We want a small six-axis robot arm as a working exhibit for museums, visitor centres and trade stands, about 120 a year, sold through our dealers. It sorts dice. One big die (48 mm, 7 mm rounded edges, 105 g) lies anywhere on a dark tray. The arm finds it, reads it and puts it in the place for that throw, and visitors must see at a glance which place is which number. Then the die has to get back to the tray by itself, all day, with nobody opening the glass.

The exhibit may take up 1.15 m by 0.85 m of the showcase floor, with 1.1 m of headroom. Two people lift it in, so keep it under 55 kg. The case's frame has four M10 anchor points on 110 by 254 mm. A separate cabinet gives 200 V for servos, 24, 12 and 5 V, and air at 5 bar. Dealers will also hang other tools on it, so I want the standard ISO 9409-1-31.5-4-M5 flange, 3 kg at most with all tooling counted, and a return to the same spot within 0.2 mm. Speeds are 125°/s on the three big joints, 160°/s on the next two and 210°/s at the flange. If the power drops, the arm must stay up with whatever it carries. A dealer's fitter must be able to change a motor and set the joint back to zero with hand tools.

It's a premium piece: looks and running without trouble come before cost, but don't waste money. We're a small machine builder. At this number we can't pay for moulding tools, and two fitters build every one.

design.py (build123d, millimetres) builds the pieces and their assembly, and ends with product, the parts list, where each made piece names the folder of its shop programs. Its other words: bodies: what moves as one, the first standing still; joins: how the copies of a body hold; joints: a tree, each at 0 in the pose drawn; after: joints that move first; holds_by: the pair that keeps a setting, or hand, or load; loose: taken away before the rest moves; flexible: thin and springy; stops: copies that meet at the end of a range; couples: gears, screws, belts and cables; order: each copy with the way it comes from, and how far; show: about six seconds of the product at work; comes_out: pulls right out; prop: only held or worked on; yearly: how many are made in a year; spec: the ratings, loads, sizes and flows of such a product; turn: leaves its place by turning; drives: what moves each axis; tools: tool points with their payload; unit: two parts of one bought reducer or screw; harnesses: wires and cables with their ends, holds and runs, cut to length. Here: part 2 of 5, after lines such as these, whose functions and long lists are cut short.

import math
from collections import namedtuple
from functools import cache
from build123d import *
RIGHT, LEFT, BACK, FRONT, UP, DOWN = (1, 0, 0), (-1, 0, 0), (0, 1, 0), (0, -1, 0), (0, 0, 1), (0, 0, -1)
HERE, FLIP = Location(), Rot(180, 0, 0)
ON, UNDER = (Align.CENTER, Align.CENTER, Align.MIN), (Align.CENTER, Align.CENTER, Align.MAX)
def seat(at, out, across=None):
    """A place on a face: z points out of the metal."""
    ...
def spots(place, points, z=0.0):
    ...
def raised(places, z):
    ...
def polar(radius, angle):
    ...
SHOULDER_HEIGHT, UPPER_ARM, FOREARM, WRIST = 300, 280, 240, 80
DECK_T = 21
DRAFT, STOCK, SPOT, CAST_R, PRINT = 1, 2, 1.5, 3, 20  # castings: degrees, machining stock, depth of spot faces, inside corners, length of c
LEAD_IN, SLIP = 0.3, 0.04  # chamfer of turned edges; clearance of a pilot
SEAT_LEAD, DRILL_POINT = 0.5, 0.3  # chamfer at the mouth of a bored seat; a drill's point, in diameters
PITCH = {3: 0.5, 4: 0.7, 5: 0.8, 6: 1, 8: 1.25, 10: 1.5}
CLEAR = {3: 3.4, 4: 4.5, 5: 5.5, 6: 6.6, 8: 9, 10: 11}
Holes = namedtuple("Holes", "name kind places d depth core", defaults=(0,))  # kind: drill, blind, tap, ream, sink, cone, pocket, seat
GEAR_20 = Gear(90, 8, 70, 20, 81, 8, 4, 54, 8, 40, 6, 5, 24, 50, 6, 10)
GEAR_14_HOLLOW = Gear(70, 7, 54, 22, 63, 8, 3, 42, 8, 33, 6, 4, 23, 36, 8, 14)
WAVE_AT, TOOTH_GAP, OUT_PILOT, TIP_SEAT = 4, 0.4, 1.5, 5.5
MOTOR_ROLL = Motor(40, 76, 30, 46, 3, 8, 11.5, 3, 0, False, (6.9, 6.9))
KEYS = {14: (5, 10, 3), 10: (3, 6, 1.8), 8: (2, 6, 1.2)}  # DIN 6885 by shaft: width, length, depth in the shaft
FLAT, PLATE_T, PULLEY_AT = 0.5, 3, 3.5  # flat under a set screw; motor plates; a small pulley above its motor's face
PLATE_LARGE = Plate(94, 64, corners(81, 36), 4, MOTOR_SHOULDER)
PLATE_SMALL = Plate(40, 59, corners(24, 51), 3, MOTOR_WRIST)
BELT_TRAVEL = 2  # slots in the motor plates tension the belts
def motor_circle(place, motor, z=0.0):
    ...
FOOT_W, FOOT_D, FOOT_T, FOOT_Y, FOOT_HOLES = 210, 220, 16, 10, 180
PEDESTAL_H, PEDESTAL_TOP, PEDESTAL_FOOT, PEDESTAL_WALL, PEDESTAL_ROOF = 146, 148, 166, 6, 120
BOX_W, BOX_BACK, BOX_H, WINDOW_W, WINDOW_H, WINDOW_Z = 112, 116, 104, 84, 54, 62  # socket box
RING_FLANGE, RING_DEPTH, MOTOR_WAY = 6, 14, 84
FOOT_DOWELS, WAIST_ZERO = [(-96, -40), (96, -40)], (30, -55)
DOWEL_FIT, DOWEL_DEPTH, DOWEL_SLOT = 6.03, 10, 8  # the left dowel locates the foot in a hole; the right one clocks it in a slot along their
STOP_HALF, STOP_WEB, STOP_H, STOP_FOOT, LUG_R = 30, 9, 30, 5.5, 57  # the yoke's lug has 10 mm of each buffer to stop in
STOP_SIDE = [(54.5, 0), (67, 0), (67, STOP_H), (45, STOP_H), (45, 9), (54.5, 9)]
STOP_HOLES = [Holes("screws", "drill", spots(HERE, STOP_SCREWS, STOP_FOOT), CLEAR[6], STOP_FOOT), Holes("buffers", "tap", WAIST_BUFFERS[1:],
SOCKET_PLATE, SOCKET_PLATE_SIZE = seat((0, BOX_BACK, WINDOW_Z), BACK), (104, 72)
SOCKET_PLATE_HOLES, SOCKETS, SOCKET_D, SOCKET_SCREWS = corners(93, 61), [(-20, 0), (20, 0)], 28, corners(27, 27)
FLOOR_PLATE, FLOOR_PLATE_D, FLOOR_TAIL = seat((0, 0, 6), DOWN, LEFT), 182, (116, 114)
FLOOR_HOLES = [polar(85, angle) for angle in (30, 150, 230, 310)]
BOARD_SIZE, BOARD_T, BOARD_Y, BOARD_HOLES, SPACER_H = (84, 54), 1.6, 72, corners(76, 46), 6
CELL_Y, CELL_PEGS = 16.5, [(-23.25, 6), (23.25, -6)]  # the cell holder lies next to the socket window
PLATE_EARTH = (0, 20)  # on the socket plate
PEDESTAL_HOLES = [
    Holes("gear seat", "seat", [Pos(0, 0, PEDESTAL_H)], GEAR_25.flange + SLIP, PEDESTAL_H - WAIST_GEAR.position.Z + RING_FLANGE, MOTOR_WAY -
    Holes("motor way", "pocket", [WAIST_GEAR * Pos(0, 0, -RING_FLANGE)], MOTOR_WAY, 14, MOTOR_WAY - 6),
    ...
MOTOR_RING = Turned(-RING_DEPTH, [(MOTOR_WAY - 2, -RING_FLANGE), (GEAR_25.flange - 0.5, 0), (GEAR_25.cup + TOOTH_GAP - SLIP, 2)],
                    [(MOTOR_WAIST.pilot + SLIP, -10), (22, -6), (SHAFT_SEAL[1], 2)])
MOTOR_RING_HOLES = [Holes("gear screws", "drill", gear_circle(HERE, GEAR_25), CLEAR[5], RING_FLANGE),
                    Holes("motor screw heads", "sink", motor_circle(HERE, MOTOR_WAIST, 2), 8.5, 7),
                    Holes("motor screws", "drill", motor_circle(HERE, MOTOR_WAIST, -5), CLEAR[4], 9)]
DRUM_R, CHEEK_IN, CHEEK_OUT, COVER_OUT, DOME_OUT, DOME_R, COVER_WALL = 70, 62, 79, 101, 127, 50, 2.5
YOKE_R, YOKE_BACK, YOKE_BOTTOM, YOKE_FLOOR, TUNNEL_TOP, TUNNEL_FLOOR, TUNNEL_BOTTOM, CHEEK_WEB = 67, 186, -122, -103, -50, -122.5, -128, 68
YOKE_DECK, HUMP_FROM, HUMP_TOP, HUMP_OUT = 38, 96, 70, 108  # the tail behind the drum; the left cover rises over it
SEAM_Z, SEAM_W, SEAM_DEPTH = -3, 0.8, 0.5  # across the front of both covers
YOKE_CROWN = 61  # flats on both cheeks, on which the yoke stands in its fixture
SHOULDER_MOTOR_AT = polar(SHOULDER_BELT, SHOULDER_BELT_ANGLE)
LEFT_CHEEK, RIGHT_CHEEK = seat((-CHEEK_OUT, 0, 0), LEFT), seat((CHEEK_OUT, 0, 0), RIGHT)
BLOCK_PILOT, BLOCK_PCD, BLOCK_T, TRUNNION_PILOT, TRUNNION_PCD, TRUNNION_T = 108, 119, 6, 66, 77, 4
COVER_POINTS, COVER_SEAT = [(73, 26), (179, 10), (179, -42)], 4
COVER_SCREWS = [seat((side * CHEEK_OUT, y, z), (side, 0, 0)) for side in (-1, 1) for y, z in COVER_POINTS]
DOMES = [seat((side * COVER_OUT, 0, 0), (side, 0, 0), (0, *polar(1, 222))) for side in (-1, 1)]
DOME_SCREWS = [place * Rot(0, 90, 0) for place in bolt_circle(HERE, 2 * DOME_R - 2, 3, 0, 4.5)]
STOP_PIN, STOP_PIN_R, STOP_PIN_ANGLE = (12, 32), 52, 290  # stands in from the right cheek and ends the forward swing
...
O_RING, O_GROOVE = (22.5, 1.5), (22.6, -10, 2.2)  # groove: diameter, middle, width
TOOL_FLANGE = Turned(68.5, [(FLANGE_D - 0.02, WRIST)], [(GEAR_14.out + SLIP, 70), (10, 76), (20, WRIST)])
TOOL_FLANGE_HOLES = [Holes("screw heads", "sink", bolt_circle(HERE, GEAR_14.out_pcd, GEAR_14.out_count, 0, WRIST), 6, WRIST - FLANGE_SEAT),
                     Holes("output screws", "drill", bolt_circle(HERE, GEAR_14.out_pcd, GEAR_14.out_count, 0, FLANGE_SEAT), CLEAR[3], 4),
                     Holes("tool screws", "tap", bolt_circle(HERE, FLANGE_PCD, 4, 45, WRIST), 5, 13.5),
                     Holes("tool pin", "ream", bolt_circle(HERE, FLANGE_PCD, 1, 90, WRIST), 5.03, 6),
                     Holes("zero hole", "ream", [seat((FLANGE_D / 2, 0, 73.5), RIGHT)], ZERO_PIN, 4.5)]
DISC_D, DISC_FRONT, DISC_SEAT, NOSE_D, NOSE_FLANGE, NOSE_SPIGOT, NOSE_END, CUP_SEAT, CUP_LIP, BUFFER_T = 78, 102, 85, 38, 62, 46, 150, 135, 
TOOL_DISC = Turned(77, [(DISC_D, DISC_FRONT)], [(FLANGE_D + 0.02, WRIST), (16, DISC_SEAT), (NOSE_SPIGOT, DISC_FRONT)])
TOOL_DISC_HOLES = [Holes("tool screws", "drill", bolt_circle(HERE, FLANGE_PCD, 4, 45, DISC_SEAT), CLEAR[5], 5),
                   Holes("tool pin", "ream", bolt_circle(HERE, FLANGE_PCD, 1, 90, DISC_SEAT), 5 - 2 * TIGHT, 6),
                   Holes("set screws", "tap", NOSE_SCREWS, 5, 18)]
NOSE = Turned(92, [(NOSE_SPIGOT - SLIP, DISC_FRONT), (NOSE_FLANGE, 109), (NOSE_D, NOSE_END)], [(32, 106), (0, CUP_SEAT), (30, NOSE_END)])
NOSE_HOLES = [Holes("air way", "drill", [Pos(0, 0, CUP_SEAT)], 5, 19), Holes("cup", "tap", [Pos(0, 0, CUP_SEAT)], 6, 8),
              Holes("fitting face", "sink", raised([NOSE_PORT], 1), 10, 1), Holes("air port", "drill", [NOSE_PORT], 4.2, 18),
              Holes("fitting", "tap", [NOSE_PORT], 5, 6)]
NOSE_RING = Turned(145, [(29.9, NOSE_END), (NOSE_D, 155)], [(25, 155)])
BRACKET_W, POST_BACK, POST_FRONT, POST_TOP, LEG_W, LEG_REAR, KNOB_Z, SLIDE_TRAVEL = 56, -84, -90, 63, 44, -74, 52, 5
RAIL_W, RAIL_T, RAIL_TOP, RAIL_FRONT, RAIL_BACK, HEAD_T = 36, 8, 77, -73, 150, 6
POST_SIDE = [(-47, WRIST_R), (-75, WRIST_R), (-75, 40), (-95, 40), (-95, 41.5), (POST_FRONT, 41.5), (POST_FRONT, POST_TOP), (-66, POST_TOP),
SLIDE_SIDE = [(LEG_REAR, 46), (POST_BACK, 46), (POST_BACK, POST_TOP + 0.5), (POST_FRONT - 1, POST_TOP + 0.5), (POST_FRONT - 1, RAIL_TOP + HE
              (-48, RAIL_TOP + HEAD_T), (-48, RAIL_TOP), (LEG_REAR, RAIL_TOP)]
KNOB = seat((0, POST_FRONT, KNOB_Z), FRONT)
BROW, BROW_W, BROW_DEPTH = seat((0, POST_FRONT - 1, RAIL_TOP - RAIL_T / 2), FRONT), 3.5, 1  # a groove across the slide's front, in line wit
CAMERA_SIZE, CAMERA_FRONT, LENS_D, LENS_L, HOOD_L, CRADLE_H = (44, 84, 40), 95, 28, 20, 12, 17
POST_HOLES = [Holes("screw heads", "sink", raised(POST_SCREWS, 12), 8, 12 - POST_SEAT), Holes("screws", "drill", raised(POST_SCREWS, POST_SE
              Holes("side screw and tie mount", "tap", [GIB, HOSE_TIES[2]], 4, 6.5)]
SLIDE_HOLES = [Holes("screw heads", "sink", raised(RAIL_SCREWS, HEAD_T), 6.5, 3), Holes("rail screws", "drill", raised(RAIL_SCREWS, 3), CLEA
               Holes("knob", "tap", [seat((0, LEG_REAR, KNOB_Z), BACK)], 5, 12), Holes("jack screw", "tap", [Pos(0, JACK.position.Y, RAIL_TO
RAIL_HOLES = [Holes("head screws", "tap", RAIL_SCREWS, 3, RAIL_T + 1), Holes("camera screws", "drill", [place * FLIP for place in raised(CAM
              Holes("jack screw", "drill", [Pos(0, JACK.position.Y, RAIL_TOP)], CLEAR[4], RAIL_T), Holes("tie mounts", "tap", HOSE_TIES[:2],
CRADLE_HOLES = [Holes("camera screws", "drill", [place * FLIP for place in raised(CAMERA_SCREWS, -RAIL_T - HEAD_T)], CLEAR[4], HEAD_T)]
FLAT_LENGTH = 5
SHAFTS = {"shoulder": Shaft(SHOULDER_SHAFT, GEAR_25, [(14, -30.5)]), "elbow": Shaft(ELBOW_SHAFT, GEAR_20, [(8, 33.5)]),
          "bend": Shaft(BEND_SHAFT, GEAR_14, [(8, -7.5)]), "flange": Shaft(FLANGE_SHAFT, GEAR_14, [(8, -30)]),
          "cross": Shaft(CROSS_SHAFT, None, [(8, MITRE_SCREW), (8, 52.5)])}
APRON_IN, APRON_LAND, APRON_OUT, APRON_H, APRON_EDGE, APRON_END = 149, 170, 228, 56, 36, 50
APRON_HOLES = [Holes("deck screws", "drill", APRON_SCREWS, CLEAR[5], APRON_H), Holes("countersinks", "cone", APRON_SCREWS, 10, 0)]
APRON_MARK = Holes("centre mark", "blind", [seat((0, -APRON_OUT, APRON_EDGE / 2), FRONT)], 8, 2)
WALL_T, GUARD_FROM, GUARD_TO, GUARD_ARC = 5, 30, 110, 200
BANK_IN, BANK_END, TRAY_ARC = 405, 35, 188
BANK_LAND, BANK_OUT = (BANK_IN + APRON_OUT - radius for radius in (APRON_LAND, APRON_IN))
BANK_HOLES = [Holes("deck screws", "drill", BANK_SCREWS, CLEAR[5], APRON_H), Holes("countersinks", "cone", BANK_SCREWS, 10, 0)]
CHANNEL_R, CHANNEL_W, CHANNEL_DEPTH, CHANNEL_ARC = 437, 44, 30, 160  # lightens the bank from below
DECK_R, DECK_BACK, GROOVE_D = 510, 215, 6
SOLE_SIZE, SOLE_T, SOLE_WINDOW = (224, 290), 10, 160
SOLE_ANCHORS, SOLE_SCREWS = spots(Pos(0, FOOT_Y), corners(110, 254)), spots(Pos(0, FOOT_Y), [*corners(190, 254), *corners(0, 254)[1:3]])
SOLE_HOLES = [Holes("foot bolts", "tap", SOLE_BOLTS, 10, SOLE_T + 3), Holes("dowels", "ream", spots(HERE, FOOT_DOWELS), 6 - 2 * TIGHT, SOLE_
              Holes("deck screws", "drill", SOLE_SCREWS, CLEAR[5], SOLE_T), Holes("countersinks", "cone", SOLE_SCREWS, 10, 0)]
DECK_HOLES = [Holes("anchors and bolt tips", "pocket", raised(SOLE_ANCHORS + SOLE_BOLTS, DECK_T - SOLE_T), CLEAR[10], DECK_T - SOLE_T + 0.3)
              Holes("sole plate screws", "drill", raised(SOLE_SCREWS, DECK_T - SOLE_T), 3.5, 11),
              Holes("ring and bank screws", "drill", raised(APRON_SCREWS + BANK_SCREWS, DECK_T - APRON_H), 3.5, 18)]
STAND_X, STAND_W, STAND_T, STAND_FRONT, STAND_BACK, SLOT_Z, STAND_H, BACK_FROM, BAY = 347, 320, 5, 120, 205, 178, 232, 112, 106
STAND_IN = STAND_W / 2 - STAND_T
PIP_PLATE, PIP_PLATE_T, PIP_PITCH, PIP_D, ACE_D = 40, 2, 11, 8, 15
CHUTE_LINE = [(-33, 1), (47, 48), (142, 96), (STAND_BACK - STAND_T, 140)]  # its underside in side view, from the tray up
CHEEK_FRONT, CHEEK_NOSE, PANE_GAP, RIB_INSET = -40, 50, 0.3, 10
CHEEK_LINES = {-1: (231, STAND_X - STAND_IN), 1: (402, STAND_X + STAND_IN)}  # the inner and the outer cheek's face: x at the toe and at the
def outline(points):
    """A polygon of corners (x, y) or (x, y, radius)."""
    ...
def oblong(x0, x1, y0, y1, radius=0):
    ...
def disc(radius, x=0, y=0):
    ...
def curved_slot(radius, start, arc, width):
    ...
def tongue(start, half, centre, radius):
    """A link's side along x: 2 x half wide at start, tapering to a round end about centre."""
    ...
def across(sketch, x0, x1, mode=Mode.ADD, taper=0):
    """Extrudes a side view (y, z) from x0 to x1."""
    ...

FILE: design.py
def hollow(sketch, x0, x1, mode=Mode.ADD, taper=0):
    """A cast hollow from x0 to x1 with round corners: a core's at both ends, a drafted recess's at its floor."""
    with BuildPart(mode=Mode.PRIVATE) as room:
        across(sketch, x0, x1, taper=taper)
        fillet([edge for edge in room.edges() if any(abs(edge.center().X - x) < 0.01 for x in ((x1,) if taper else (x0, x1)))], CAST_R)
    add(room.part, mode=mode)


def drafted(sketch, half):
    """A side view drawn both ways from the parting at x = 0."""
    across(sketch, 0, half, taper=DRAFT)
    across(sketch, 0, -half, taper=DRAFT)


def upward(sketch, z0, z1, mode=Mode.ADD, taper=0):
    return extrude(Plane.XY.offset(z0) * sketch, z1 - z0, dir=UP, taper=taper, mode=mode)


def spin(points, mode=Mode.ADD):
    """Revolves a half section (radius, z) about z."""
    return revolve(Plane.XZ * outline(points), Axis.Z, mode=mode)


def tube(bore, outside, z0, z1, mode=Mode.ADD):
    return spin([(bore / 2, z0), (outside / 2, z0), (outside / 2, z1), (bore / 2, z1)], mode)


def stepped(start, steps, way):
    """One side of a turned section, each outer corner with its lead-in. way: 1 outside, -1 in the bore."""
    points = []
    for k, (d, end) in enumerate(steps):
        begin, r = steps[k - 1][1] if k else start, d / 2
        first = d and (k == 0 or way * (d - (steps[k - 1][0])) > 2 * LEAD_IN)
        last = d and (k == len(steps) - 1 or way * (d - steps[k + 1][0]) > 2 * LEAD_IN)
        points += [(r - way * LEAD_IN, begin), (r, begin + LEAD_IN)] if first else [(r, begin)]
        points += [(r, end - LEAD_IN), (r - way * LEAD_IN, end)] if last else [(r, end)]
    return points


def turn(piece):
    bore = piece.inside or [(0, piece.outside[-1][1])]
    spin(stepped(piece.start, piece.outside, 1) + stepped(piece.start, bore, -1)[::-1])


def drill(table):
    """Cuts a table of holes. Taps and reamers have their drilled run-out below them."""
    for holes in table:
        with Locations(*holes.places):
            if holes.kind == "cone":
                Cone(0, holes.d / 2, holes.d / 2, align=UNDER, mode=Mode.SUBTRACT)
                continue
            Cylinder(holes.d / 2, holes.depth, align=UNDER, mode=Mode.SUBTRACT)
            if holes.kind == "blind":
                with Locations((0, 0, -holes.depth)):
                    Cone(0, holes.d / 2, DRILL_POINT * holes.d, align=UNDER, mode=Mode.SUBTRACT)
            if holes.kind == "seat":
                Cone(holes.d / 2, holes.d / 2 + SEAT_LEAD, SEAT_LEAD, align=UNDER, mode=Mode.SUBTRACT)
            if holes.kind == "tap":
                Cylinder((holes.d - PITCH[holes.d]) / 2, holes.depth + 2 * PITCH[holes.d], align=UNDER, mode=Mode.SUBTRACT)
            if holes.kind == "ream":
                Cylinder((round(holes.d) - 0.2) / 2, holes.depth + 1, align=UNDER, mode=Mode.SUBTRACT)


def turned_piece(piece, holes=()):
    with BuildPart() as part:
        turn(piece)
        drill(holes)
    return part.part


def trim_sides(half):
    """Mills both sides of a casting to its width."""
    split(bisect_by=Plane.YZ.offset(half), keep=Keep.BOTTOM)
    split(bisect_by=Plane.YZ.offset(-half), keep=Keep.TOP)


# ================================================================ base
@cache
def pedestal_skin():
    """The pedestal's outside as cast, parted under the foot."""
    with BuildPart() as part:
        upward(oblong(-FOOT_W / 2, FOOT_W / 2, FOOT_Y - FOOT_D / 2, FOOT_Y + FOOT_D / 2, 14), -STOCK, FOOT_T, taper=2 * DRAFT)
        spin([(0, FOOT_T), (PEDESTAL_FOOT / 2 + 3, FOOT_T), (PEDESTAL_FOOT / 2, FOOT_T + 3, 5), (PEDESTAL_TOP / 2, PEDESTAL_H + STOCK, 5), (0, PEDESTAL_H + STOCK)])
        upward(oblong(-BOX_W / 2 - 1, BOX_W / 2 + 1, 0, BOX_BACK + 3, 5), FOOT_T, BOX_H, taper=DRAFT)
    return part.part


@cache
def pedestal_core():
    """The room for the waist motor, the board and the sockets, with its prints"""
    with BuildPart() as part:
        foot, top, way = PEDESTAL_FOOT / 2 - PEDESTAL_WALL, PEDESTAL_TOP / 2 - PEDESTAL_WALL + 2, MOTOR_WAY / 2 - STOCK
        spin([(0, -PRINT), (foot - 1, -PRINT), (foot + 1, -STOCK), (top, PEDESTAL_ROOF + 14, 5), (58, PEDESTAL_ROOF + 14, 4), (54, PEDESTAL_ROOF, 3),
              (way, PEDESTAL_ROOF), (way, 134), (51, 134, CAST_R), (50, PEDESTAL_H + PRINT), (0, PEDESTAL_H + PRINT)])
        upward(oblong(-47, 47, 0, BOX_BACK - 9, 6), -STOCK, BOX_H - PEDESTAL_WALL, taper=DRAFT)
    return part.part


def floor_outline(gap=0):
    with BuildSketch(mode=Mode.PRIVATE) as sketch:
        Circle(FLOOR_PLATE_D / 2 + gap)
        add(oblong(-FLOOR_TAIL[0] / 2 - gap, FLOOR_TAIL[0] / 2 + gap, 0, FLOOR_TAIL[1] + gap, 10 + gap))
    return sketch.sketch


def socket_window():
    return oblong(-WINDOW_W / 2, WINDOW_W / 2, -WINDOW_H / 2, WINDOW_H / 2, 9)


def dowel_slot():
    with BuildSketch(mode=Mode.PRIVATE) as sketch:
        with Locations(FOOT_DOWELS[1]):
            SlotOverall(DOWEL_SLOT, DOWEL_FIT)
    return sketch.sketch


def make_pedestal():
    with BuildPart() as part:
        add(pedestal_skin())
        add(pedestal_core(), mode=Mode.SUBTRACT)
        split(bisect_by=Plane.XY, keep=Keep.TOP)
        split(bisect_by=Plane.XY.offset(PEDESTAL_H), keep=Keep.BOTTOM)
        upward(floor_outline(1), 0, FLOOR_PLATE.position.Z, Mode.SUBTRACT)
        upward(oblong(-BOX_W, BOX_W, BOX_BACK, FOOT_D), FOOT_T + 2, PEDESTAL_H, Mode.SUBTRACT)
        extrude(SOCKET_PLATE * socket_window(), 13, dir=FRONT, mode=Mode.SUBTRACT)
        upward(dowel_slot(), 0, DOWEL_DEPTH, Mode.SUBTRACT)
        drill(PEDESTAL_HOLES)
    return part.part


FLOOR_PLATE_HOLES = [Holes("board spacers", "tap", spots(Pos(0, BOARD_Y, PLATE_T), BOARD_HOLES), 3, PLATE_T + 1)]
SOCKET_PLATE_TAPS = [Holes("socket screws", "tap", [place for at in SOCKETS for place in spots(Pos(*at), SOCKET_SCREWS, PLATE_T)], 3, PLATE_T + 1),
                     Holes("earth screw", "tap", [Pos(*PLATE_EARTH, PLATE_T)], 4, PLATE_T + 1.5)]


def make_floor_plate():
    with BuildPart() as part:
        upward(floor_outline(), 0, PLATE_T)
        with Locations(*FLOOR_HOLES):
            Hole(CLEAR[4] / 2)
        drill(FLOOR_PLATE_HOLES)
    return part.part


def make_socket_plate():
    with BuildPart() as part:
        with BuildSketch():
            RectangleRounded(*SOCKET_PLATE_SIZE, 4)
            with Locations(*SOCKET_PLATE_HOLES):
                Circle(CLEAR[4] / 2, mode=Mode.SUBTRACT)
            with Locations(*SOCKETS):
                Circle(SOCKET_D / 2 + 0.25, mode=Mode.SUBTRACT)
        extrude(amount=PLATE_T)
        drill(SOCKET_PLATE_TAPS)
    return part.part


def make_encoder_board():
    with BuildPart() as part:
        with BuildSketch():
            Rectangle(*BOARD_SIZE)
            with Locations(*BOARD_HOLES):
                Circle(1.6, mode=Mode.SUBTRACT)
            with Locations(*spots(Pos(0, CELL_Y), CELL_PEGS)):
                Circle(1.3, mode=Mode.SUBTRACT)
        extrude(amount=BOARD_T)
    return part.part


def make_motor_ring():
    return turned_piece(MOTOR_RING, MOTOR_RING_HOLES)


def make_waist_stop():
    with BuildPart() as part:
        across(outline(STOP_SIDE), -STOP_WEB / 2, STOP_WEB / 2)
        upward(oblong(-STOP_HALF, STOP_HALF, STOP_SIDE[0][0], STOP_SIDE[1][0]), 0, STOP_FOOT)
        drill(STOP_HOLES)
    return part.part


# ================================================================ shoulder
def motor_window(y, z, length=70, height=65):
    return oblong(y - length / 2, y + length / 2, z - height / 2, z + height / 2, 9)


def drum_outline(radius, chin, tail, saddle):
    """The drum's circle from its saddle over the top to the angle chin, and the tail's corners (y, z, radius) from there back to the saddle."""
    start = (math.sqrt(radius ** 2 - tail[-1][1] ** 2), tail[-1][1])
    with BuildSketch(mode=Mode.PRIVATE) as sketch:
        with BuildLine():
            ThreePointArc(start, (0, radius), polar(radius, chin))
            Polyline(polar(radius, chin), *[corner[:2] for corner in tail], start)
        make_face()
        for y, z, r in [*tail, (*start, saddle)]:
            fillet(sketch.vertices().sort_by_distance((y, z, 0))[0], r)
    return sketch.sketch


@cache
def yoke_skin():
    """The yoke's outside as cast, parted in the middle."""
    with BuildPart(mode=Mode.PRIVATE) as boss:
        with Locations((0, 0, YOKE_BOTTOM + 2)):
            Cone(37, 41, 11, align=UNDER)
        for side in (1, -1):
            split(bisect_by=Plane(Pos(0, 0, YOKE_BOTTOM - 8) * Rot(0, -side * 1.5 * DRAFT, 0)), keep=Keep.TOP)
    with BuildPart() as part:
        drafted(drum_outline(YOKE_R, 206, [(-54.5, -41.1, 16), (-YOKE_R - 3, -100, 20), (-YOKE_R - 3, YOKE_BOTTOM, 3), (84, YOKE_BOTTOM, 10), (92, TUNNEL_BOTTOM, 10), (YOKE_BACK, TUNNEL_BOTTOM, 10),
                                           (YOKE_BACK, YOKE_DECK, 18)], 9), CHEEK_OUT + STOCK)
        add(boss.part)
        for side in (1, -1):
            hollow(oblong(82, 173, -40, 29, 10), side * (CHEEK_OUT + STOCK), side * (CHEEK_WEB + 1.5), Mode.SUBTRACT, taper=8)
            facet = Plane(origin=(side * CHEEK_OUT, -YOKE_R, -72), z_dir=(side * 5, -3, -2))
            split(bisect_by=facet, keep=Keep.BOTTOM)
    return part.part


@cache
def yoke_gap():
    """The room between the cheeks and both cored bores, with their prints."""
    with BuildPart() as part:
        across(outline([(-YOKE_R - PRINT, YOKE_FLOOR), (32, YOKE_FLOOR, 6), (42, -84, 20), (74, TUNNEL_TOP, 12), (YOKE_BACK + PRINT, TUNNEL_TOP),
                        (YOKE_BACK + PRINT, YOKE_R + PRINT), (-YOKE_R - PRINT, YOKE_R + PRINT)]), -CHEEK_IN, CHEEK_IN)
        fillet([edge for face in part.faces().filter_by(Plane.YZ) for edge in face.edges() if edge.center().Z <= TUNNEL_TOP + 0.1], 4)
        across(disc(BLOCK_PILOT / 2 - 2.5), 1 - CHEEK_IN, -CHEEK_OUT - PRINT, taper=DRAFT)
        across(disc(TRUNNION_PILOT / 2 - 2.5), CHEEK_IN - 1, CHEEK_OUT + PRINT, taper=DRAFT)
    return part.part


@cache
def yoke_tunnel():
    """The room for the shoulder motor and the harness, with its prints"""
    with BuildPart() as part:
        hollow(outline([(36, -116, 4), (87, -116, 6), (95, TUNNEL_FLOOR, 6), (179, TUNNEL_FLOOR, 6), (179, -55, 20), (77, -55, 8), (47, -87, 14)]), -CHEEK_IN, CHEEK_IN)
        across(motor_window(*SHOULDER_MOTOR_AT), 1 - CHEEK_IN, -CHEEK_OUT - PRINT, taper=DRAFT)
        across(outline([(60, -78, 5), (100, -98, 8), (100, -120, 8), (170, -120, 8), (170, -57, 8), (79, -57, 8)]), CHEEK_IN - 1, CHEEK_OUT + PRINT, taper=DRAFT)
    return part.part


def valve_pad():
    return oblong(-VALVE_SIZE[0] / 2 - 2, VALVE_SIZE[0] / 2 + 2, -VALVE_SIZE[1] / 2 - 2, VALVE_SIZE[1] / 2 + 2, 7)


def make_yoke():
    with BuildPart() as part:
        add(yoke_skin())
        add(yoke_gap(), mode=Mode.SUBTRACT)
        add(yoke_tunnel(), mode=Mode.SUBTRACT)
        trim_sides(CHEEK_OUT)
        split(bisect_by=Plane.XY.offset(YOKE_CROWN), keep=Keep.BOTTOM)
        with Locations(YOKE_HOLES[0].places[0]):
            Cylinder(45, 5, align=ON, mode=Mode.SUBTRACT)
        extrude(VALVE * valve_pad(), CHEEK_OUT - CHEEK_WEB, dir=RIGHT, mode=Mode.SUBTRACT)
        drill([YOKE_FIXTURE, YOKE_MARK, *YOKE_HOLES])
    return part.part


def cover_outline(inset=0):
    r, back, bottom, knee = DRUM_R - inset, YOKE_BACK + 3 - inset, TUNNEL_BOTTOM - 3 + inset, 84 + inset
    return drum_outline(r, 270, [(30, -r, 40 + inset), (knee, -r - 19, 8 + inset), (knee, bottom, 12 - inset), (back, bottom, 13 - inset), (back, YOKE_DECK + 3 - inset, 20 - inset)], 6 + inset)


def hump_outline(inset=0):
    return outline([(HUMP_FROM - 25 + 2 * inset, -25 + inset, 8 - inset), (YOKE_BACK + 2 - inset, -25 + inset, 8 - inset),
                    (YOKE_BACK + 2 - inset, HUMP_TOP - inset, 18 - inset), (HUMP_FROM + 25 + inset, HUMP_TOP - inset, 18 - inset)])


def hump(inset):
    """The raised tail of the left cover, with its sloping shoulder."""
    with BuildPart(mode=Mode.PRIVATE) as part:
        across(hump_outline(inset), CHEEK_IN + inset, HUMP_OUT - inset)
        split(bisect_by=Plane(origin=(HUMP_OUT - 24, 0, HUMP_TOP - inset), z_dir=(1, 0, 2)), keep=Keep.BOTTOM)
    return part.part


def shoulder_cover(humped):
    """A cover as it lies on the right cheek."""
    with BuildPart(mode=Mode.PRIVATE) as part:
        across(cover_outline(), CHEEK_IN - 0.5, COVER_OUT)
        fillet(part.faces().sort_by(Axis.X)[-1].edges(), 4)
        if humped:
            add(hump(0))
            add(hump(COVER_WALL), mode=Mode.SUBTRACT)
        across(cover_outline(COVER_WALL), CHEEK_IN - 1, COVER_OUT - COVER_WALL, Mode.SUBTRACT)
        across(oblong(-DRUM_R - 5, 98, -140, -32), CHEEK_IN - 1, CHEEK_OUT + 1.5, Mode.SUBTRACT)  # the yoke's leg comes out here
        upward(oblong(CHEEK_IN - 1, COVER_OUT, -DRUM_R - 1, SEAM_DEPTH - DRUM_R), SEAM_Z - SEAM_W / 2, SEAM_Z + SEAM_W / 2, Mode.SUBTRACT)
        across(disc(DOME_R - COVER_WALL - 0.7), COVER_OUT - 1, COVER_OUT + 9)
        across(disc(DOME_R - 11), COVER_OUT - 5, COVER_OUT + 9, Mode.SUBTRACT)
        with Locations(*COVER_SCREWS[3:]):
            Cylinder(6.5, COVER_OUT - CHEEK_OUT - 1, align=ON)
        if humped:
            with Locations(COVER_SCREWS[4]):
                Cylinder(7, HUMP_OUT - CHEEK_OUT - 1, align=ON)
            with Locations(*spots(RIGHT_CHEEK * Pos(*SHOULDER_MOTOR_AT), [(36, 0), (0, -29)], PLATE_T + 0.4)):  # props keep a pressed cover off the pulley
                Cylinder(4, COVER_OUT - CHEEK_OUT - PLATE_T - 1.4, align=ON)
        drill([Holes("screw wells", "sink", raised(COVER_SCREWS[3:], 30), 8.5, 30 - COVER_SEAT),
               Holes("screws", "drill", raised(COVER_SCREWS[3:], COVER_SEAT), CLEAR[4], COVER_SEAT),
               Holes("dome screws", "drill", [DOMES[1] * place for place in DOME_SCREWS], 2.3, 11)])
    return part.part


def make_right_cover():
    with BuildPart() as part:
        add(shoulder_cover(humped=False))
        upward(oblong(CHEEK_OUT - 6, CHEEK_OUT + 16, -16, 0, 7), -DRUM_R - 10, -DRUM_R + 10, Mode.SUBTRACT)  # notch for the service cable
    return part.part


def make_left_cover():
    with BuildPart() as part:
        add(shoulder_cover(humped=True))
        mirror(about=Plane.YZ, mode=Mode.REPLACE)
    return part.part


def make_dome():
    high, inner = DOME_OUT - COVER_OUT, DOME_R - COVER_WALL
    with BuildPart() as part:
        spin([(inner, 0), (DOME_R, 0), (DOME_R - 1, high - 1, 4), (20, high, 200), (0, high), (0, high - COVER_WALL), (inner - 1, high - 1 - COVER_WALL, 2)])
        drill([Holes("screw faces", "sink", raised(DOME_SCREWS, 2), 6.5, 2), Holes("screws", "drill", DOME_SCREWS, 3.2, 4)])
    return part.part


def make_shoulder_block():
    return turned_piece(SHOULDER_BLOCK, SHOULDER_BLOCK_HOLES)


def make_shoulder_trunnion():
    return turned_piece(SHOULDER_TRUNNION, SHOULDER_TRUNNION_HOLES)


def make_shoulder_bush():
    (seat_d, face), end, (collar_d, collar_t) = SHOULDER_TRUNNION.inside[0], SHOULDER_TRUNNION.start - 2, BUSH_COLLAR
    r, (width, length), (barb, ramp) = (seat_d - BUSH_PLAY) / 2, BUSH_TONGUE, BUSH_BARB
    with BuildPart() as part:
        spin([(r, end), (seat_d / 2 + barb, end + ramp), (r, end + ramp)])
        with Locations((0, -r, end)):
            Box(width, r, length, align=ON, mode=Mode.INTERSECT)
        spin([(BUSH_BORE / 2, end, BUSH_LIP), (r, end), (r, face), (collar_d / 2, face), (collar_d / 2, face + collar_t, 1.5),
              (BUSH_BORE / 2, face + collar_t, BUSH_LIP)])
        with Locations((0, -r, end)), GridLocations(width + BUSH_SLIT, 0, 2, 1):
            Box(BUSH_SLIT, r, length, align=ON, mode=Mode.SUBTRACT)
    return part.part


def key_seat(gear):
    """The floor of the keyway under a wave generator."""
    return seat((gear.bore / 2 - KEYS[gear.bore][2], 0, WAVE_AT + gear.wave_t / 2), RIGHT, UP)


def input_shaft(shaft):
    with BuildPart() as part:
        turn(shaft.turned)
        if shaft.gear:
            width, length, _ = KEYS[shaft.gear.bore]
            with BuildSketch(key_seat(shaft.gear)):
                SlotOverall(length, width)
            extrude(amount=width, mode=Mode.SUBTRACT)
        for d, middle in shaft.flats:
            with Locations(seat((d / 2 - FLAT, 0, middle), RIGHT, UP)):
                Box(FLAT_LENGTH, d, 2, align=ON, mode=Mode.SUBTRACT)
    return part.part


def make_shoulder_shaft():
    return input_shaft(SHAFTS["shoulder"])


def make_shoulder_spacer():
    return turned_piece(SHOULDER_SPACER)


def motor_holes(motor, at=(0, 0)):
    """A motor's screws in its plate; the small ones are countersunk to clear belt or wheel."""
    places = motor_circle(Pos(*at), motor, PLATE_T)
    return [Holes("motor screws", "drill", places, CLEAR[motor.screw], PLATE_T), *([Holes("countersinks", "cone", places, 6.72, 0)] if motor.screw == 3 else [])]


def motor_plate(plate):
    with BuildPart() as part:
        with BuildSketch():
            RectangleRounded(plate.length, plate.width, 6)
            Circle(plate.motor.pilot / 2 + 0.15, mode=Mode.SUBTRACT)
            with Locations(*plate.slots):
                SlotCenterToCenter(BELT_TRAVEL, CLEAR[plate.screw], mode=Mode.SUBTRACT)
        extrude(amount=PLATE_T)
        drill(motor_holes(plate.motor))
    return part.part


def make_large_motor_plate():
    return motor_plate(PLATE_LARGE)


def make_small_motor_plate():
    return motor_plate(PLATE_SMALL)


# ================================================================ upper arm
def arm_outline(inset=0, start=0, end=None, radius=0):
    """The arm's tapering side from start up to end, or to its round top."""
    with BuildSketch(mode=Mode.PRIVATE) as sketch:
        add(tongue(0, ARM_DEPTH - inset, UPPER_ARM, PRONG_R - inset), rotation=90)
        add(oblong(-ROOT_R, ROOT_R, start, end or 2 * UPPER_ARM), mode=Mode.INTERSECT)
        if radius:
            fillet([v for v in sketch.vertices() if v.Y < UPPER_ARM - PRONG_R], radius)
    return sketch.sketch


@cache
def arm_skin():
    """The upper arm's outside as cast, with a bay in each side, parted in the middle."""
    with BuildPart() as part:
        with BuildSketch(mode=Mode.PRIVATE) as side_view:
            add(arm_outline())
            add(disc(ROOT_R), rotation=90)
            fillet([v for v in side_view.vertices() if 20 < v.Y < ROOT_R], 3)
        drafted(side_view.sketch, ARM_HALF + STOCK)
        for side, floor in ((-1, PRONG_FLOOR + 1.5), (1, PRONG_FLOOR + 0.5)):
            hollow(arm_outline(ARM_RIM, ARM_BAY_FROM, radius=8), side * (ARM_HALF + STOCK), side * floor, Mode.SUBTRACT, taper=2 * DRAFT)
        hollow(disc(ROOT_R - 7), -ARM_HALF - STOCK, -28, Mode.SUBTRACT, taper=3 * DRAFT)  # the shoulder gear's room
    return part.part


def scoop(wall=0):
    """The round-cornered slope at the front of the crotch; with a wall, what the arm's hollow leaves for it."""
    half = SCOOP_HALF + wall
    with BuildPart(mode=Mode.PRIVATE) as part:
        extrude(SCOOP * outline([(-half, -wall, SCOOP_R + wall), (half, -wall, SCOOP_R + wall), (half, 30), (-half, 30)]), 28, both=True)
    return part.part


@cache
def arm_core():
    """The hollow of root and box, with its three windows and their prints"""
    with BuildPart() as part:
        hollow(disc(ROOT_R - 6), -13, ROOT_SIDE)
        hollow(arm_outline(ARM_WALL + 2, 20, 100, 6), -12, PRONG_IN - 1)
        hollow(arm_outline(ARM_WALL + 1, ROOT_R, CROTCH - ARM_WALL, 6), 1 - PRONG_IN, PRONG_IN)
        across(disc(27.5), ROOT_SIDE - 1, ARM_HALF + PRINT, taper=DRAFT)
        across(motor_window(0, UPPER_ARM - ELBOW_BELT, 65, 70), -30, -ARM_HALF - PRINT, taper=DRAFT)
        across(oblong(-31, 31, 83, 182, 10), 30, ARM_HALF + PRINT, taper=DRAFT)
        add(scoop(ARM_WALL), mode=Mode.SUBTRACT)
    return part.part


def fork_gap(stock=0):
    """The gap between the prongs, seen from the front."""
    return outline([(stock - PRONG_IN, CROTCH + stock, 10.5), (PRONG_IN - stock, CROTCH + stock, 10.5),
                    (PRONG_IN - stock, UPPER_ARM + PRONG_R + PRINT), (stock - PRONG_IN, UPPER_ARM + PRONG_R + PRINT)])


def plate_pad():
    return oblong(-PLATE_LARGE.length / 2 - 1.5, PLATE_LARGE.length / 2 + 1.5, -PLATE_LARGE.width / 2 - 0.5, PLATE_LARGE.width / 2 + 0.5, 6.5)


def strip_pad():
    return oblong(-25, 23, 174, 243, 7)


def pin_way():
    return curved_slot(STOP_PIN_R, *PIN_WAY, PIN_WAY_W)


def make_upper_arm():
    with BuildPart() as part:
        add(arm_skin())
        add(arm_core(), mode=Mode.SUBTRACT)
        add(scoop(), mode=Mode.SUBTRACT)
        trim_sides(ARM_HALF)
        extrude(Plane.XZ * fork_gap(), ROOT_R, both=True, mode=Mode.SUBTRACT)
        extrude(ELBOW_MOTOR * plate_pad(), ARM_HALF - PRONG_FLOOR, dir=LEFT, mode=Mode.SUBTRACT)
        across(strip_pad(), STRIP.position.X, ARM_HALF, Mode.SUBTRACT)
        across(pin_way(), ARM_HALF - PIN_WAY_DEPTH, ARM_HALF, Mode.SUBTRACT)
        drill(ARM_HOLES)
    return part.part


def make_arm_cover():
    with BuildPart() as part:
        upward(arm_outline(1, ARM_COVER_FROM, radius=4), 0, ARM_COVER_T)
        with Locations(*ARM_COVER_POINTS):
            Hole(CLEAR[3] / 2)
    return part.part


def make_harness_strip():
    with BuildPart() as part:
        with BuildSketch():
            add(outline(STRIP_OUTLINE))
            with Locations(*STRIP_SCREWS):
                Circle(CLEAR[3] / 2, mode=Mode.SUBTRACT)
            with Locations(*[(side * STRIP_HALF, z) for z in STRIP_TIES for side in (-1, 1)]):
                Rectangle(2, 4, mode=Mode.SUBTRACT)  # notches for the ties
        extrude(amount=STRIP_T)
    return part.part


def make_elbow_sleeve():
    return turned_piece(ELBOW_SLEEVE)


def make_elbow_block():
    return turned_piece(ELBOW_BLOCK, ELBOW_BLOCK_HOLES)


def make_elbow_trunnion():
    return turned_piece(ELBOW_TRUNNION, ELBOW_TRUNNION_HOLES)


def guide_plan(inset=0):
    with BuildSketch(mode=Mode.PRIVATE) as sketch:
        Circle(GUIDE_R - inset)
        add(oblong(-GUIDE_LENGTH - inset, 0, inset - GUIDE_HALF, GUIDE_HALF - inset))
        fillet([v for v in sketch.vertices() if -GUIDE_R < v.X < 0], 6 + inset)
    return sketch.sketch


def make_elbow_guide():
    (seat_d, flange), end = ELBOW_TRUNNION.inside[0], ELBOW_TRUNNION.start - 1
    floor, spigot, (x, y) = flange + GUIDE_SKIN, seat_d / 2 - 0.2, GUIDE_SCREWS[1]
    with BuildPart(mode=Mode.PRIVATE) as duct:
        upward(guide_plan(GUIDE_WALL), floor, GUIDE_H - GUIDE_SKIN)
        fillet(duct.faces().sort_by(Axis.Z)[-1].edges().sort_by(Axis.X)[1:], GUIDE_LIP)
    with BuildPart() as part:
        upward(guide_plan(), flange, GUIDE_H)
        upward(oblong(x - 5, x + 5, -y - 5, y + 5, 3), 0, GUIDE_FOOT)
        add(duct.part, mode=Mode.SUBTRACT)
        fillet(part.faces().sort_by(Axis.X)[0].inner_wires()[0].edges(), 0.7)
        tube(0, 2 * spigot, flange, floor, Mode.SUBTRACT)
        spin([(GUIDE_BORE / 2, end, 3), (spigot, end), (spigot, flange), (GUIDE_R - 2, flange), (GUIDE_R - 2, floor), (GUIDE_BORE / 2, floor, GUIDE_LIP)])
        chamfer(part.faces().sort_by(Axis.Z)[0].outer_wire().edges(), LEAD_IN)
        drill([Holes("screws", "drill", spots(HERE, GUIDE_SCREWS, GUIDE_FOOT), CLEAR[3], GUIDE_FOOT)])
    return part.part


def make_elbow_shaft():
    return input_shaft(SHAFTS["elbow"])

# ================================================================ elbow
@cache
def elbow_skin():
    """The elbow housing's outside as cast, parted in the middle."""
    with BuildPart() as part:
        front, rear = -ELBOW_FRONT - STOCK, ELBOW_REAR + STOCK
        drafted(outline([(front, ELBOW_BOTTOM), (rear, ELBOW_BOTTOM + 4, 20), (rear, ELBOW_R, 20), (-22, ELBOW_R, ELBOW_R), (front, ELBOW_BROW - 0.5)]),
                ELBOW_HALF + STOCK)
        across(disc(GEAR_20.flange / 2 - STOCK), -ELBOW_HALF - STOCK, ELBOW_GEAR.position.X - STOCK, Mode.SUBTRACT, taper=2 * DRAFT)
    return part.part


@cache
def elbow_core():
    """The room for the roll motor and the harness, with its prints"""
    with BuildPart() as part:
        front, rear, top = -ELBOW_FRONT - PRINT, ELBOW_REAR - ELBOW_WALL, ELBOW_R - ELBOW_WALL
        hollow(outline([(front, ELBOW_FLOOR + 2), (30, ELBOW_FLOOR), (rear, ELBOW_FLOOR, 14), (rear, top, 14), (-20, top, 15), (-34, 27, 5), (front, 27)]), *ELBOW_ROOM)
        hollow(oblong(ELBOW_BAY, rear, -42, 33, 4), -ELBOW_ROOM[1], 0)
        with Locations(ELBOW_EARTH * Pos(0, 0, SPOT)):
            Cylinder(5.5, 2 * SPOT, align=UNDER, mode=Mode.SUBTRACT)
        extrude(Plane.XZ.offset(1 - rear) * oblong(*HATCH_WINDOW, 6), ELBOW_WALL + PRINT, dir=BACK)
        across(disc(18), ELBOW_ROOM[1] - 1, ELBOW_HALF + PRINT, taper=DRAFT)
    return part.part


def make_elbow_housing():
    with BuildPart() as part:
        add(elbow_skin())
        add(elbow_core(), mode=Mode.SUBTRACT)
        trim_sides(ELBOW_HALF)
        split(bisect_by=Plane(ELBOW_FACE), keep=Keep.BOTTOM)
        split(bisect_by=Plane(HATCH), keep=Keep.BOTTOM)
        drill(ELBOW_HOLES)
    return part.part


def make_elbow_hatch():
    with BuildPart() as part:
        with BuildSketch():
            RectangleRounded(*HATCH_SIZE, 4)
            with Locations(*HATCH_SCREWS):
                Circle(CLEAR[3] / 2, mode=Mode.SUBTRACT)
        extrude(amount=ARM_COVER_T)
    return part.part


def loop_outline(first, second, centres):
    """Two circles on the x axis and the tangents between them."""
    lean = math.degrees(math.acos((first - second) / centres))
    (ax, ay), (bx, by) = polar(first, lean), polar(second, lean)
    with BuildSketch(mode=Mode.PRIVATE) as sketch:
        with BuildLine():
            ThreePointArc((ax, ay), (-first, 0), (ax, -ay))
            Line((ax, -ay), (centres + bx, -by))
            ThreePointArc((centres + bx, -by), (centres + second, 0), (centres + bx, by))
            Line((centres + bx, by), (ax, ay))
        make_face()
    return sketch.sketch


def roll_gear_room():
    return Rot(0, 0, ROLL_MOTOR_ANGLE) * loop_outline(WHEEL_TEETH / 2 + 2.5, PINION_TEETH / 2 + 2, ROLL_CENTRES)


def case_spigot():
    return disc((GEAR_14_HOLLOW.cup + TOOTH_GAP - SLIP) / 2)


def make_roll_case():
    with BuildPart() as part:
        upward(outline(CASE_OUTLINE), 0, CASE_T)
        upward(case_spigot(), CASE_T, CASE_T + CASE_SPIGOT)
        upward(roll_gear_room(), 0, GEAR_ROOM, Mode.SUBTRACT)
        drill(CASE_HOLES)
    return part.part


def roll_plate_blank():
    with BuildSketch(mode=Mode.PRIVATE) as sketch:
        add(outline(CASE_OUTLINE))
        Circle(7.5, mode=Mode.SUBTRACT)
        add(disc(ROLL_PLATE_HOLES[0].core / 2, *ROLL_MOTOR_AT), mode=Mode.SUBTRACT)
        with Locations(*CASE_SCREWS):
            Circle(CLEAR[4] / 2, mode=Mode.SUBTRACT)
    return sketch.sketch


def make_roll_motor_plate():
    with BuildPart() as part:
        upward(roll_plate_blank(), 0, PLATE_T)
        drill(ROLL_PLATE_HOLES + motor_holes(MOTOR_ROLL, ROLL_MOTOR_AT))
    return part.part


def roll_stop_plan():
    """Its flanks point at the roll axis."""
    return outline(ROLL_STOP_HALF + [(-x, y) for x, y in ROLL_STOP_HALF[::-1]])


def roll_stop_relief():
    return oblong(-ELBOW_HALF, ELBOW_HALF, ROLL_STOP_RELIEF[0], -18)


def make_roll_stop():
    with BuildPart() as part:
        upward(roll_stop_plan(), 0, ROLL_STOP_H)
        upward(roll_stop_relief(), 0, ROLL_STOP_RELIEF[1], Mode.SUBTRACT)
        drill(ROLL_STOP_HOLES)
    return part.part


def make_roll_shaft():
    return turned_piece(ROLL_SHAFT)


# ================================================================ forearm
def forearm_outline(start, inset=0):
    half = FORK_R + (FORE_REAR_H - FORK_R) * (FOREARM - start) / (FOREARM - FORE_REAR)
    return Rot(0, 0, 180) * tongue(start + inset, half - inset, FOREARM, FORK_R - inset)


@cache
def forearm_skin():
    """The forearm's outside as cast, parted in the middle."""
    with BuildPart() as part:
        drafted(forearm_outline(FORE_REAR - STOCK, -0.5), FORE_HALF + STOCK)
        for side in (1, -1):
            split(bisect_by=Plane(origin=(side * ELBOW_HALF, -FORE_REAR, 0), z_dir=(side, 1, 0)), keep=Keep.BOTTOM)
    return part.part


@cache
def forearm_core():
    """The room for both wrist motors, with a window and a print at each side"""
    with BuildPart() as part:
        rear, front = -FORE_OUTPUT - FORE_END_WALL - 1.5, BEND_BELT - FOREARM - MOTOR_WINDOW / 2
        high, low = FORE_REAR_H - FORE_WALL, FORK_R + 2 - FORE_WALL
        hollow(outline([(rear, -high, 4), (rear, high, 4), (front + 5, low, 4), (front, 16, 10), (front, -16, 10), (front + 5, -low, 4)]), 6 - FORE_HALF, FORE_HALF - 6)
        for side in (1, -1):
            across(oblong(front + 0.1, rear - 3.5, -MOTOR_WINDOW / 2, MOTOR_WINDOW / 2, 8), side * (FORE_HALF - 7), side * (FORE_HALF + PRINT), taper=DRAFT)
    return part.part


@cache
def forearm_gap():
    """The gap between the wrist cheeks, its root bevelled for the wrist's swing, with its print."""
    with BuildPart() as part:
        high, front = FORK_R + PRINT, -FOREARM - FORK_R - PRINT
        across(outline([(front, -high), (9 - FORK_ROOT, -high), (-FORK_ROOT, 0, 30), (9 - FORK_ROOT, high), (front, high)]), -FORK_IN - 0.5, FORK_IN + 0.5)
    return part.part


def make_forearm():
    with BuildPart() as part:
        add(forearm_skin())
        add(forearm_core(), mode=Mode.SUBTRACT)
        add(forearm_gap(), mode=Mode.SUBTRACT)
        trim_sides(FORE_HALF)
        split(bisect_by=Plane.XZ.offset(FORE_REAR), keep=Keep.TOP)
        drill(FORE_HOLES)
    return part.part


def make_forearm_cover():
    screws, top = FORE_COVER_SCREWS[4:], FORE_HALF + FORE_COVER_H
    with BuildPart() as part:
        across(forearm_outline(FORE_COVER_FROM), FORE_HALF, top)
        fillet(part.edges().filter_by(Axis.X).group_by(Axis.Y)[-1], 3)
        fillet(part.faces().sort_by(Axis.X)[-1].edges(), 2)
        across(forearm_outline(FORE_COVER_FROM, FORE_COVER_WALL), FORE_HALF, top - FORE_COVER_TOP, Mode.SUBTRACT)
        with Locations(*screws):
            Cylinder(5, FORE_COVER_H - 1, align=ON)
        drill([Holes("screw heads", "sink", raised(screws, FORE_COVER_H), 6.5, FORE_COVER_H - FORE_COVER_SEAT),
               Holes("screws", "drill", raised(screws, FORE_COVER_SEAT), CLEAR[3], FORE_COVER_SEAT)])
    return part.part


def make_bend_block():
    return turned_piece(BEND_BLOCK, BEND_BLOCK_HOLES)


def make_bend_shaft():
    return input_shaft(SHAFTS["bend"])


def make_wrist_spacer():
    return turned_piece(WRIST_SPACER)


def make_bevel_cartridge():
    return turned_piece(CARTRIDGE, CARTRIDGE_HOLES)


def make_cross_shaft():
    return input_shaft(SHAFTS["cross"])


# ================================================================ wrist and tool
def wrist_side():
    return tongue(-WRIST_NOSE, WRIST_R, 0, WRIST_R)


def wrist_front():
    """The nose of the wrist body: round below, square above for the camera post."""
    return outline([(-WRIST_R, -WRIST_R + 0.5, 32), (WRIST_R, -WRIST_R + 0.5, 32), (WRIST_R, WRIST_R, 5), (-WRIST_R, WRIST_R, 5)])


def make_wrist_body():
    with BuildPart() as part:
        across(wrist_side(), -WRIST_HALF, WRIST_HALF)
        split(bisect_by=Plane.XZ.offset(WRIST_NECK), keep=Keep.BOTTOM)
        extrude(Plane.XZ.offset(WRIST_NECK) * wrist_front(), WRIST_NOSE - WRIST_NECK)
        drill(WRIST_HOLES)
    return part.part


def make_flange_block():
    d, middle, width = O_GROOVE
    with BuildPart() as part:
        turn(FLANGE_BLOCK)
        tube(d, d + 4, middle - width / 2, middle + width / 2, Mode.SUBTRACT)
        drill(FLANGE_BLOCK_HOLES)
    return part.part


def make_flange_shaft():
    return input_shaft(SHAFTS["flange"])


def make_tool_flange():
    return turned_piece(TOOL_FLANGE, TOOL_FLANGE_HOLES)


def make_tool_disc():
    return turned_piece(TOOL_DISC, TOOL_DISC_HOLES)


def make_nose():
    return turned_piece(NOSE, NOSE_HOLES)


def make_nose_ring():
    return turned_piece(NOSE_RING)


def make_buffer_ring():
    with BuildPart() as part:
        tube(NOSE_FLANGE + 0.2, DISC_D, 0, BUFFER_T)
    return part.part


# ================================================================ camera bracket
def post_guide():
    """The socket in the post in which the slide's leg runs, seen from above; its walls take the rail's moment off the knob."""
    return oblong(-LEG_W / 2 - 0.2, LEG_W / 2, POST_BACK, LEG_REAR + 0.1, 3.2)


def leg_section():
    return oblong(-LEG_W / 2, LEG_W / 2, POST_BACK, LEG_REAR, 3.5)


def knob_slot():
    with BuildSketch(mode=Mode.PRIVATE) as sketch:
        with Locations((0, SLIDE_TRAVEL / 2)):
            SlotOverall(SLIDE_TRAVEL + 5, 5.3, rotation=90)
    return sketch.sketch


def make_camera_post():
    with BuildPart() as part:
        across(outline(POST_SIDE), 1 - BRACKET_W / 2, BRACKET_W / 2 - 1)
        upward(post_guide(), POST_SIDE[-1][1], POST_TOP, Mode.SUBTRACT)
        extrude(KNOB * knob_slot(), POST_BACK - POST_FRONT, dir=BACK, mode=Mode.SUBTRACT)
        drill(POST_HOLES)
    return part.part


def brow_groove():
    with BuildSketch(BROW, mode=Mode.PRIVATE) as sketch:
        SlotOverall(RAIL_W, BROW_W)
    return sketch.sketch


def make_camera_slide():
    with BuildPart() as part:
        across(outline(SLIDE_SIDE), -BRACKET_W / 2, BRACKET_W / 2)
        with BuildSketch(Plane.XY.offset(POST_TOP + 0.5)):
            Rectangle(2 * BRACKET_W, -3 * POST_FRONT)
            add(leg_section(), mode=Mode.SUBTRACT)
        extrude(amount=-POST_TOP, mode=Mode.SUBTRACT)
        extrude(brow_groove(), BROW_DEPTH, dir=BACK, mode=Mode.SUBTRACT)
        drill(SLIDE_HOLES)
    return part.part


def make_camera_rail():
    with BuildPart() as part:
        upward(oblong(-RAIL_W / 2, RAIL_W / 2, RAIL_FRONT, RAIL_BACK), RAIL_TOP - RAIL_T, RAIL_TOP)
        drill(RAIL_HOLES)
    return part.part


def cradle_channel():
    return oblong(-CAMERA_SIZE[0] / 2 - 0.25, CAMERA_SIZE[0] / 2 + 0.25, CAMERA_FRONT - 15, RAIL_BACK + 15)


def make_camera_cradle():
    with BuildPart() as part:
        upward(oblong(-BRACKET_W / 2, BRACKET_W / 2, CAMERA_FRONT, RAIL_BACK, 2), RAIL_TOP, RAIL_TOP + CRADLE_H)
        upward(cradle_channel(), RAIL_TOP + HEAD_T, RAIL_TOP + CRADLE_H, Mode.SUBTRACT)
        drill(CRADLE_HOLES)
    return part.part


# ================================================================ tray and stands
def deck_outline():
    return Rot(0, 0, -90) * tongue(-DECK_BACK, DECK_R, 0, DECK_R)


def cheek_length(edge):
    return math.hypot(CHEEK_LINES[edge][1] - CHEEK_LINES[edge][0], STAND_FRONT - CHEEK_FRONT)


def cheek_feet(edge):
    """Where the inner (-1) or outer (1) cheeks of both chutes begin on the deck; x runs along the pane's middle."""
    toe, stand = CHEEK_LINES[edge]
    return [Pos(side * toe, CHEEK_FRONT) * Rot(0, 0, math.degrees(math.atan2(STAND_FRONT - CHEEK_FRONT, side * (stand - toe)))) * Pos(0, -side * edge * STAND_T / 2)
            for side in (-1, 1)]


def cheek_grooves():
    half = (STAND_T + PANE_GAP) / 2
    return [foot * oblong(-half, cheek_length(edge) + half, -half, half, 2.5) for edge in CHEEK_LINES for foot in cheek_feet(edge)]


def chute_rooms(edge):
    """What the ring (-1) or the bank (1) gives up to the chutes, seen from above."""
    half = STAND_T / 2 + PANE_GAP
    return [foot * oblong(-20, cheek_length(edge), -side * edge * half, side * edge * BAY) for side, foot in zip((-1, 1), cheek_feet(edge))]


def sole_outline(gap=0):
    x, y = (size / 2 + gap for size in SOLE_SIZE)
    return oblong(-x, x, FOOT_Y - y, FOOT_Y + y, 12 + gap)


def sole_blank():
    with BuildSketch(mode=Mode.PRIVATE) as sketch:
        add(sole_outline())
        add(disc(SOLE_WINDOW / 2, 0, FOOT_Y), mode=Mode.SUBTRACT)
        with Locations(*SOLE_ANCHORS):
            Circle(CLEAR[10] / 2, mode=Mode.SUBTRACT)
    return sketch.sketch


def make_sole_plate():
    with BuildPart() as part:
        upward(sole_blank(), -SOLE_T, 0)
        drill(SOLE_HOLES)
    return part.part


def make_deck():
    with BuildPart() as part:
        upward(deck_outline(), 0, DECK_T)
        for groove in cheek_grooves():
            upward(groove, DECK_T - GROOVE_D, DECK_T, Mode.SUBTRACT)
        upward(sole_outline(0.5), DECK_T - SOLE_T, DECK_T, Mode.SUBTRACT)
        drill(DECK_HOLES)
    return part.part


def make_black_ring():
    with BuildPart() as part:
        spin([(APRON_IN, 0), (APRON_OUT, 0), (APRON_OUT, APRON_EDGE), (APRON_LAND, APRON_H), (APRON_IN, APRON_H)])
        split(bisect_by=Plane.XZ.offset(-APRON_END), keep=Keep.TOP)
        for room in chute_rooms(-1):
            upward(room, 0, APRON_H, Mode.SUBTRACT)
        drill([*APRON_HOLES, APRON_MARK])
    return part.part


def bank_channel():
    return curved_slot(CHANNEL_R, 270 - CHANNEL_ARC / 2, CHANNEL_ARC, CHANNEL_W)


def make_outer_bank():
    with BuildPart() as part:
        spin([(BANK_IN, 0), (BANK_OUT, 0), (BANK_OUT, APRON_H), (BANK_LAND, APRON_H), (BANK_IN, APRON_EDGE)])
        split(bisect_by=Plane.XZ.offset(-BANK_END), keep=Keep.TOP)
        for room in chute_rooms(1):
            upward(room, 0, APRON_H, Mode.SUBTRACT)
        upward(bank_channel(), 0, CHANNEL_DEPTH, Mode.SUBTRACT)
        drill(BANK_HOLES)
    return part.part


def curved_wall(radius, height, arc):
    """A strip bent hot, from the x axis round to arc."""
    with BuildPart() as part:
        revolve(Plane.XZ * oblong(radius - WALL_T, radius, 0, height), Axis.Z, arc)
    return part.part


def make_guard():
    return curved_wall(APRON_IN - 0.1, GUARD_TO - GUARD_FROM, GUARD_ARC)


def make_tray_wall():
    return curved_wall(BANK_OUT + WALL_T + 0.1, GUARD_TO - GUARD_FROM, TRAY_ARC)


def pane(sketch):
    with BuildPart() as part:
        extrude(sketch, STAND_T)
    return part.part


def make_stand_side():
    return pane(outline([(STAND_FRONT, 0), (STAND_BACK, 0), (STAND_BACK, STAND_H), (STAND_FRONT, STAND_H - 10, 8)]))


def make_stand_back():
    return pane(oblong(-STAND_IN, STAND_IN, BACK_FROM, STAND_H))


def make_stand_front():
    return pane(oblong(-STAND_IN, STAND_IN, SLOT_Z, SLOT_Z + PIP_PLATE))


def make_stand_divider():
    front, back = STAND_FRONT + STAND_T, STAND_BACK - STAND_T
    return pane(outline([(front, SLOT_Z), (back, SLOT_Z), (back, STAND_H), (front, STAND_H - 10, 8)]))


def pip_plate(count):
    """The white plate by which a slot is read."""
    with BuildPart() as part:
        with BuildSketch():
            RectangleRounded(PIP_PLATE, PIP_PLATE, 1)
            for x, y in PIPS.get(count, ()):
                add(disc((ACE_D if count == 1 else PIP_D) / 2, x * PIP_PITCH, y * PIP_PITCH), mode=Mode.SUBTRACT)
        extrude(amount=PIP_PLATE_T)
    return part.part


def make_pip_plate_1():
    return pip_plate(1)


def make_pip_plate_2():
    return pip_plate(2)


def make_pip_plate_3():
    return pip_plate(3)


def make_pip_plate_4():
    return pip_plate(4)


def make_pip_plate_5():
    return pip_plate(5)


def make_pip_plate_6():
    return pip_plate(6)


def make_blank_plate():
    return pip_plate(0)


def chute_height(y):
    """The chute's underside at y."""
    (y0, z0), (y1, z1) = next(ends for ends in zip(CHUTE_LINE, CHUTE_LINE[1:]) if y <= ends[1][0])
    return z0 + (z1 - z0) * (y - y0) / (y1 - y0)


def chute_slope(k):
    (y0, z0), (y1, z1) = CHUTE_LINE[k:k + 2]
    return math.degrees(math.atan2(z1 - z0, y1 - y0))


def chute_edge(edge, y):
    """The x of the right chute's inner or outer edge at y: along its cheek, then along the stand's side."""
    toe, stand = CHEEK_LINES[edge]
    return toe + (stand - toe) * min((y - CHEEK_FRONT) / (STAND_FRONT - CHEEK_FRONT), 1) - edge * PANE_GAP


def make_chute_rib():
    tip = CHUTE_LINE[0][0] + RIB_INSET
    return pane(outline([(tip, 0), (STAND_BACK - STAND_T, 0), *CHUTE_LINE[:0:-1], (tip, chute_height(tip))]))


def chute_cheek(edge):
    return pane(outline([(0, -GROOVE_D), (cheek_length(edge), -GROOVE_D), (cheek_length(edge), SLOT_Z), (0, CHEEK_NOSE, 8)]))


def make_inner_cheek():
    return chute_cheek(-1)


def make_outer_cheek():
    return chute_cheek(1)


def chute_pane(k):
    """The right chute's k-th slope, from its lower edge upward; it stops short of the next for the joint. The left chute has it face down."""
    run, rise = polar(1, chute_slope(k))
    front, length = CHUTE_LINE[k][0] - STAND_T * rise, math.dist(*CHUTE_LINE[k:k + 2]) - 1
    knee = (STAND_FRONT - front) / run
    stations = [0, knee, length] if 0 < knee < length else [0, length]
    return pane(outline([(chute_edge(edge, front + along * run), along) for edge in (1, -1) for along in stations[::edge]]))


def make_chute_toe():
    return chute_pane(0)


def make_chute_ramp():
    return chute_pane(1)


def make_chute_head():
    return chute_pane(2)


# ================================================================ bought parts
def hex_socket(size, top, depth):
    with BuildSketch(mode=Mode.PRIVATE) as sketch:
        RegularPolygon(size / 2, 6, major_radius=False)
    upward(sketch.sketch, top - depth, top, Mode.SUBTRACT)


@cache
def cap_screw(d, length):  # ISO 4762
    head, key = {3: (5.5, 2.5), 4: (7, 3), 5: (8.5, 4), 6: (10, 5), 8: (13, 6), 10: (16, 8)}[d]
    with BuildPart() as part:
        spin([(0, -length), (d / 2, -length), (d / 2, 0), (head / 2, 0), (head / 2, d), (0, d)])
        hex_socket(key, d, 0.55 * d)
    return part.part


@cache
def button_screw(d, length):  # ISO 7380
    with BuildPart() as part:
        spin([(0, -length), (d / 2, -length), (d / 2, 0), (0.95 * d, 0), (0.92 * d, 0.18 * d), (0.5 * d, 0.55 * d), (0, 0.55 * d)])
        hex_socket({3: 2, 4: 2.5, 5: 3}[d], 0.55 * d, 0.35 * d)
    return part.part


@cache
def sunk_screw(d, length):  # ISO 10642
    with BuildPart() as part:
        spin([(0, -length), (d / 2, -length), (d / 2, -0.62 * d), (1.12 * d, 0), (0, 0)])
        hex_socket(2, 0, 0.4 * d)
    return part.part


@cache
def set_screw(d, length):  # ISO 4026
    with BuildPart() as part:
        spin([(0, -length), (0.38 * d, -length), (d / 2, 0.12 * d - length), (d / 2, 0), (0, 0)])
        hex_socket(d / 2, 0, d / 2)
    return part.part


@cache
def tapping_screw(d, length):
    with BuildPart() as part:
        spin([(0, -length), (d / 2, -length), (d / 2, 0), (2.8, 0), (2.8, 2.2, 1.4), (0, 2.2)])
        with Locations(Pos(0, 0, 2.2), Pos(0, 0, 2.2) * Rot(0, 0, 90)):
            Box(2.6, 0.7, 1.2, align=UNDER, mode=Mode.SUBTRACT)
    return part.part


@cache
def wood_screw(d, length):
    with BuildPart() as part:
        spin([(0, -length), (d / 2, d - length), (d / 2, -d / 2), (d, 0), (0, 0)])
        with Locations(HERE, Rot(0, 0, 90)):
            Box(d, 1, 2, align=UNDER, mode=Mode.SUBTRACT)
    return part.part


@cache
def nut(d, flats, height):  # ISO 4032
    with BuildPart() as part:
        with BuildSketch():
            RegularPolygon(flats / 2, 6, major_radius=False)
            Circle(d / 2, mode=Mode.SUBTRACT)
        extrude(amount=height)
    return part.part


@cache
def ring(bore, outside, height):
    """Washers and pins."""
    with BuildPart() as part:
        tube(bore, outside, 0, height)
    return part.part
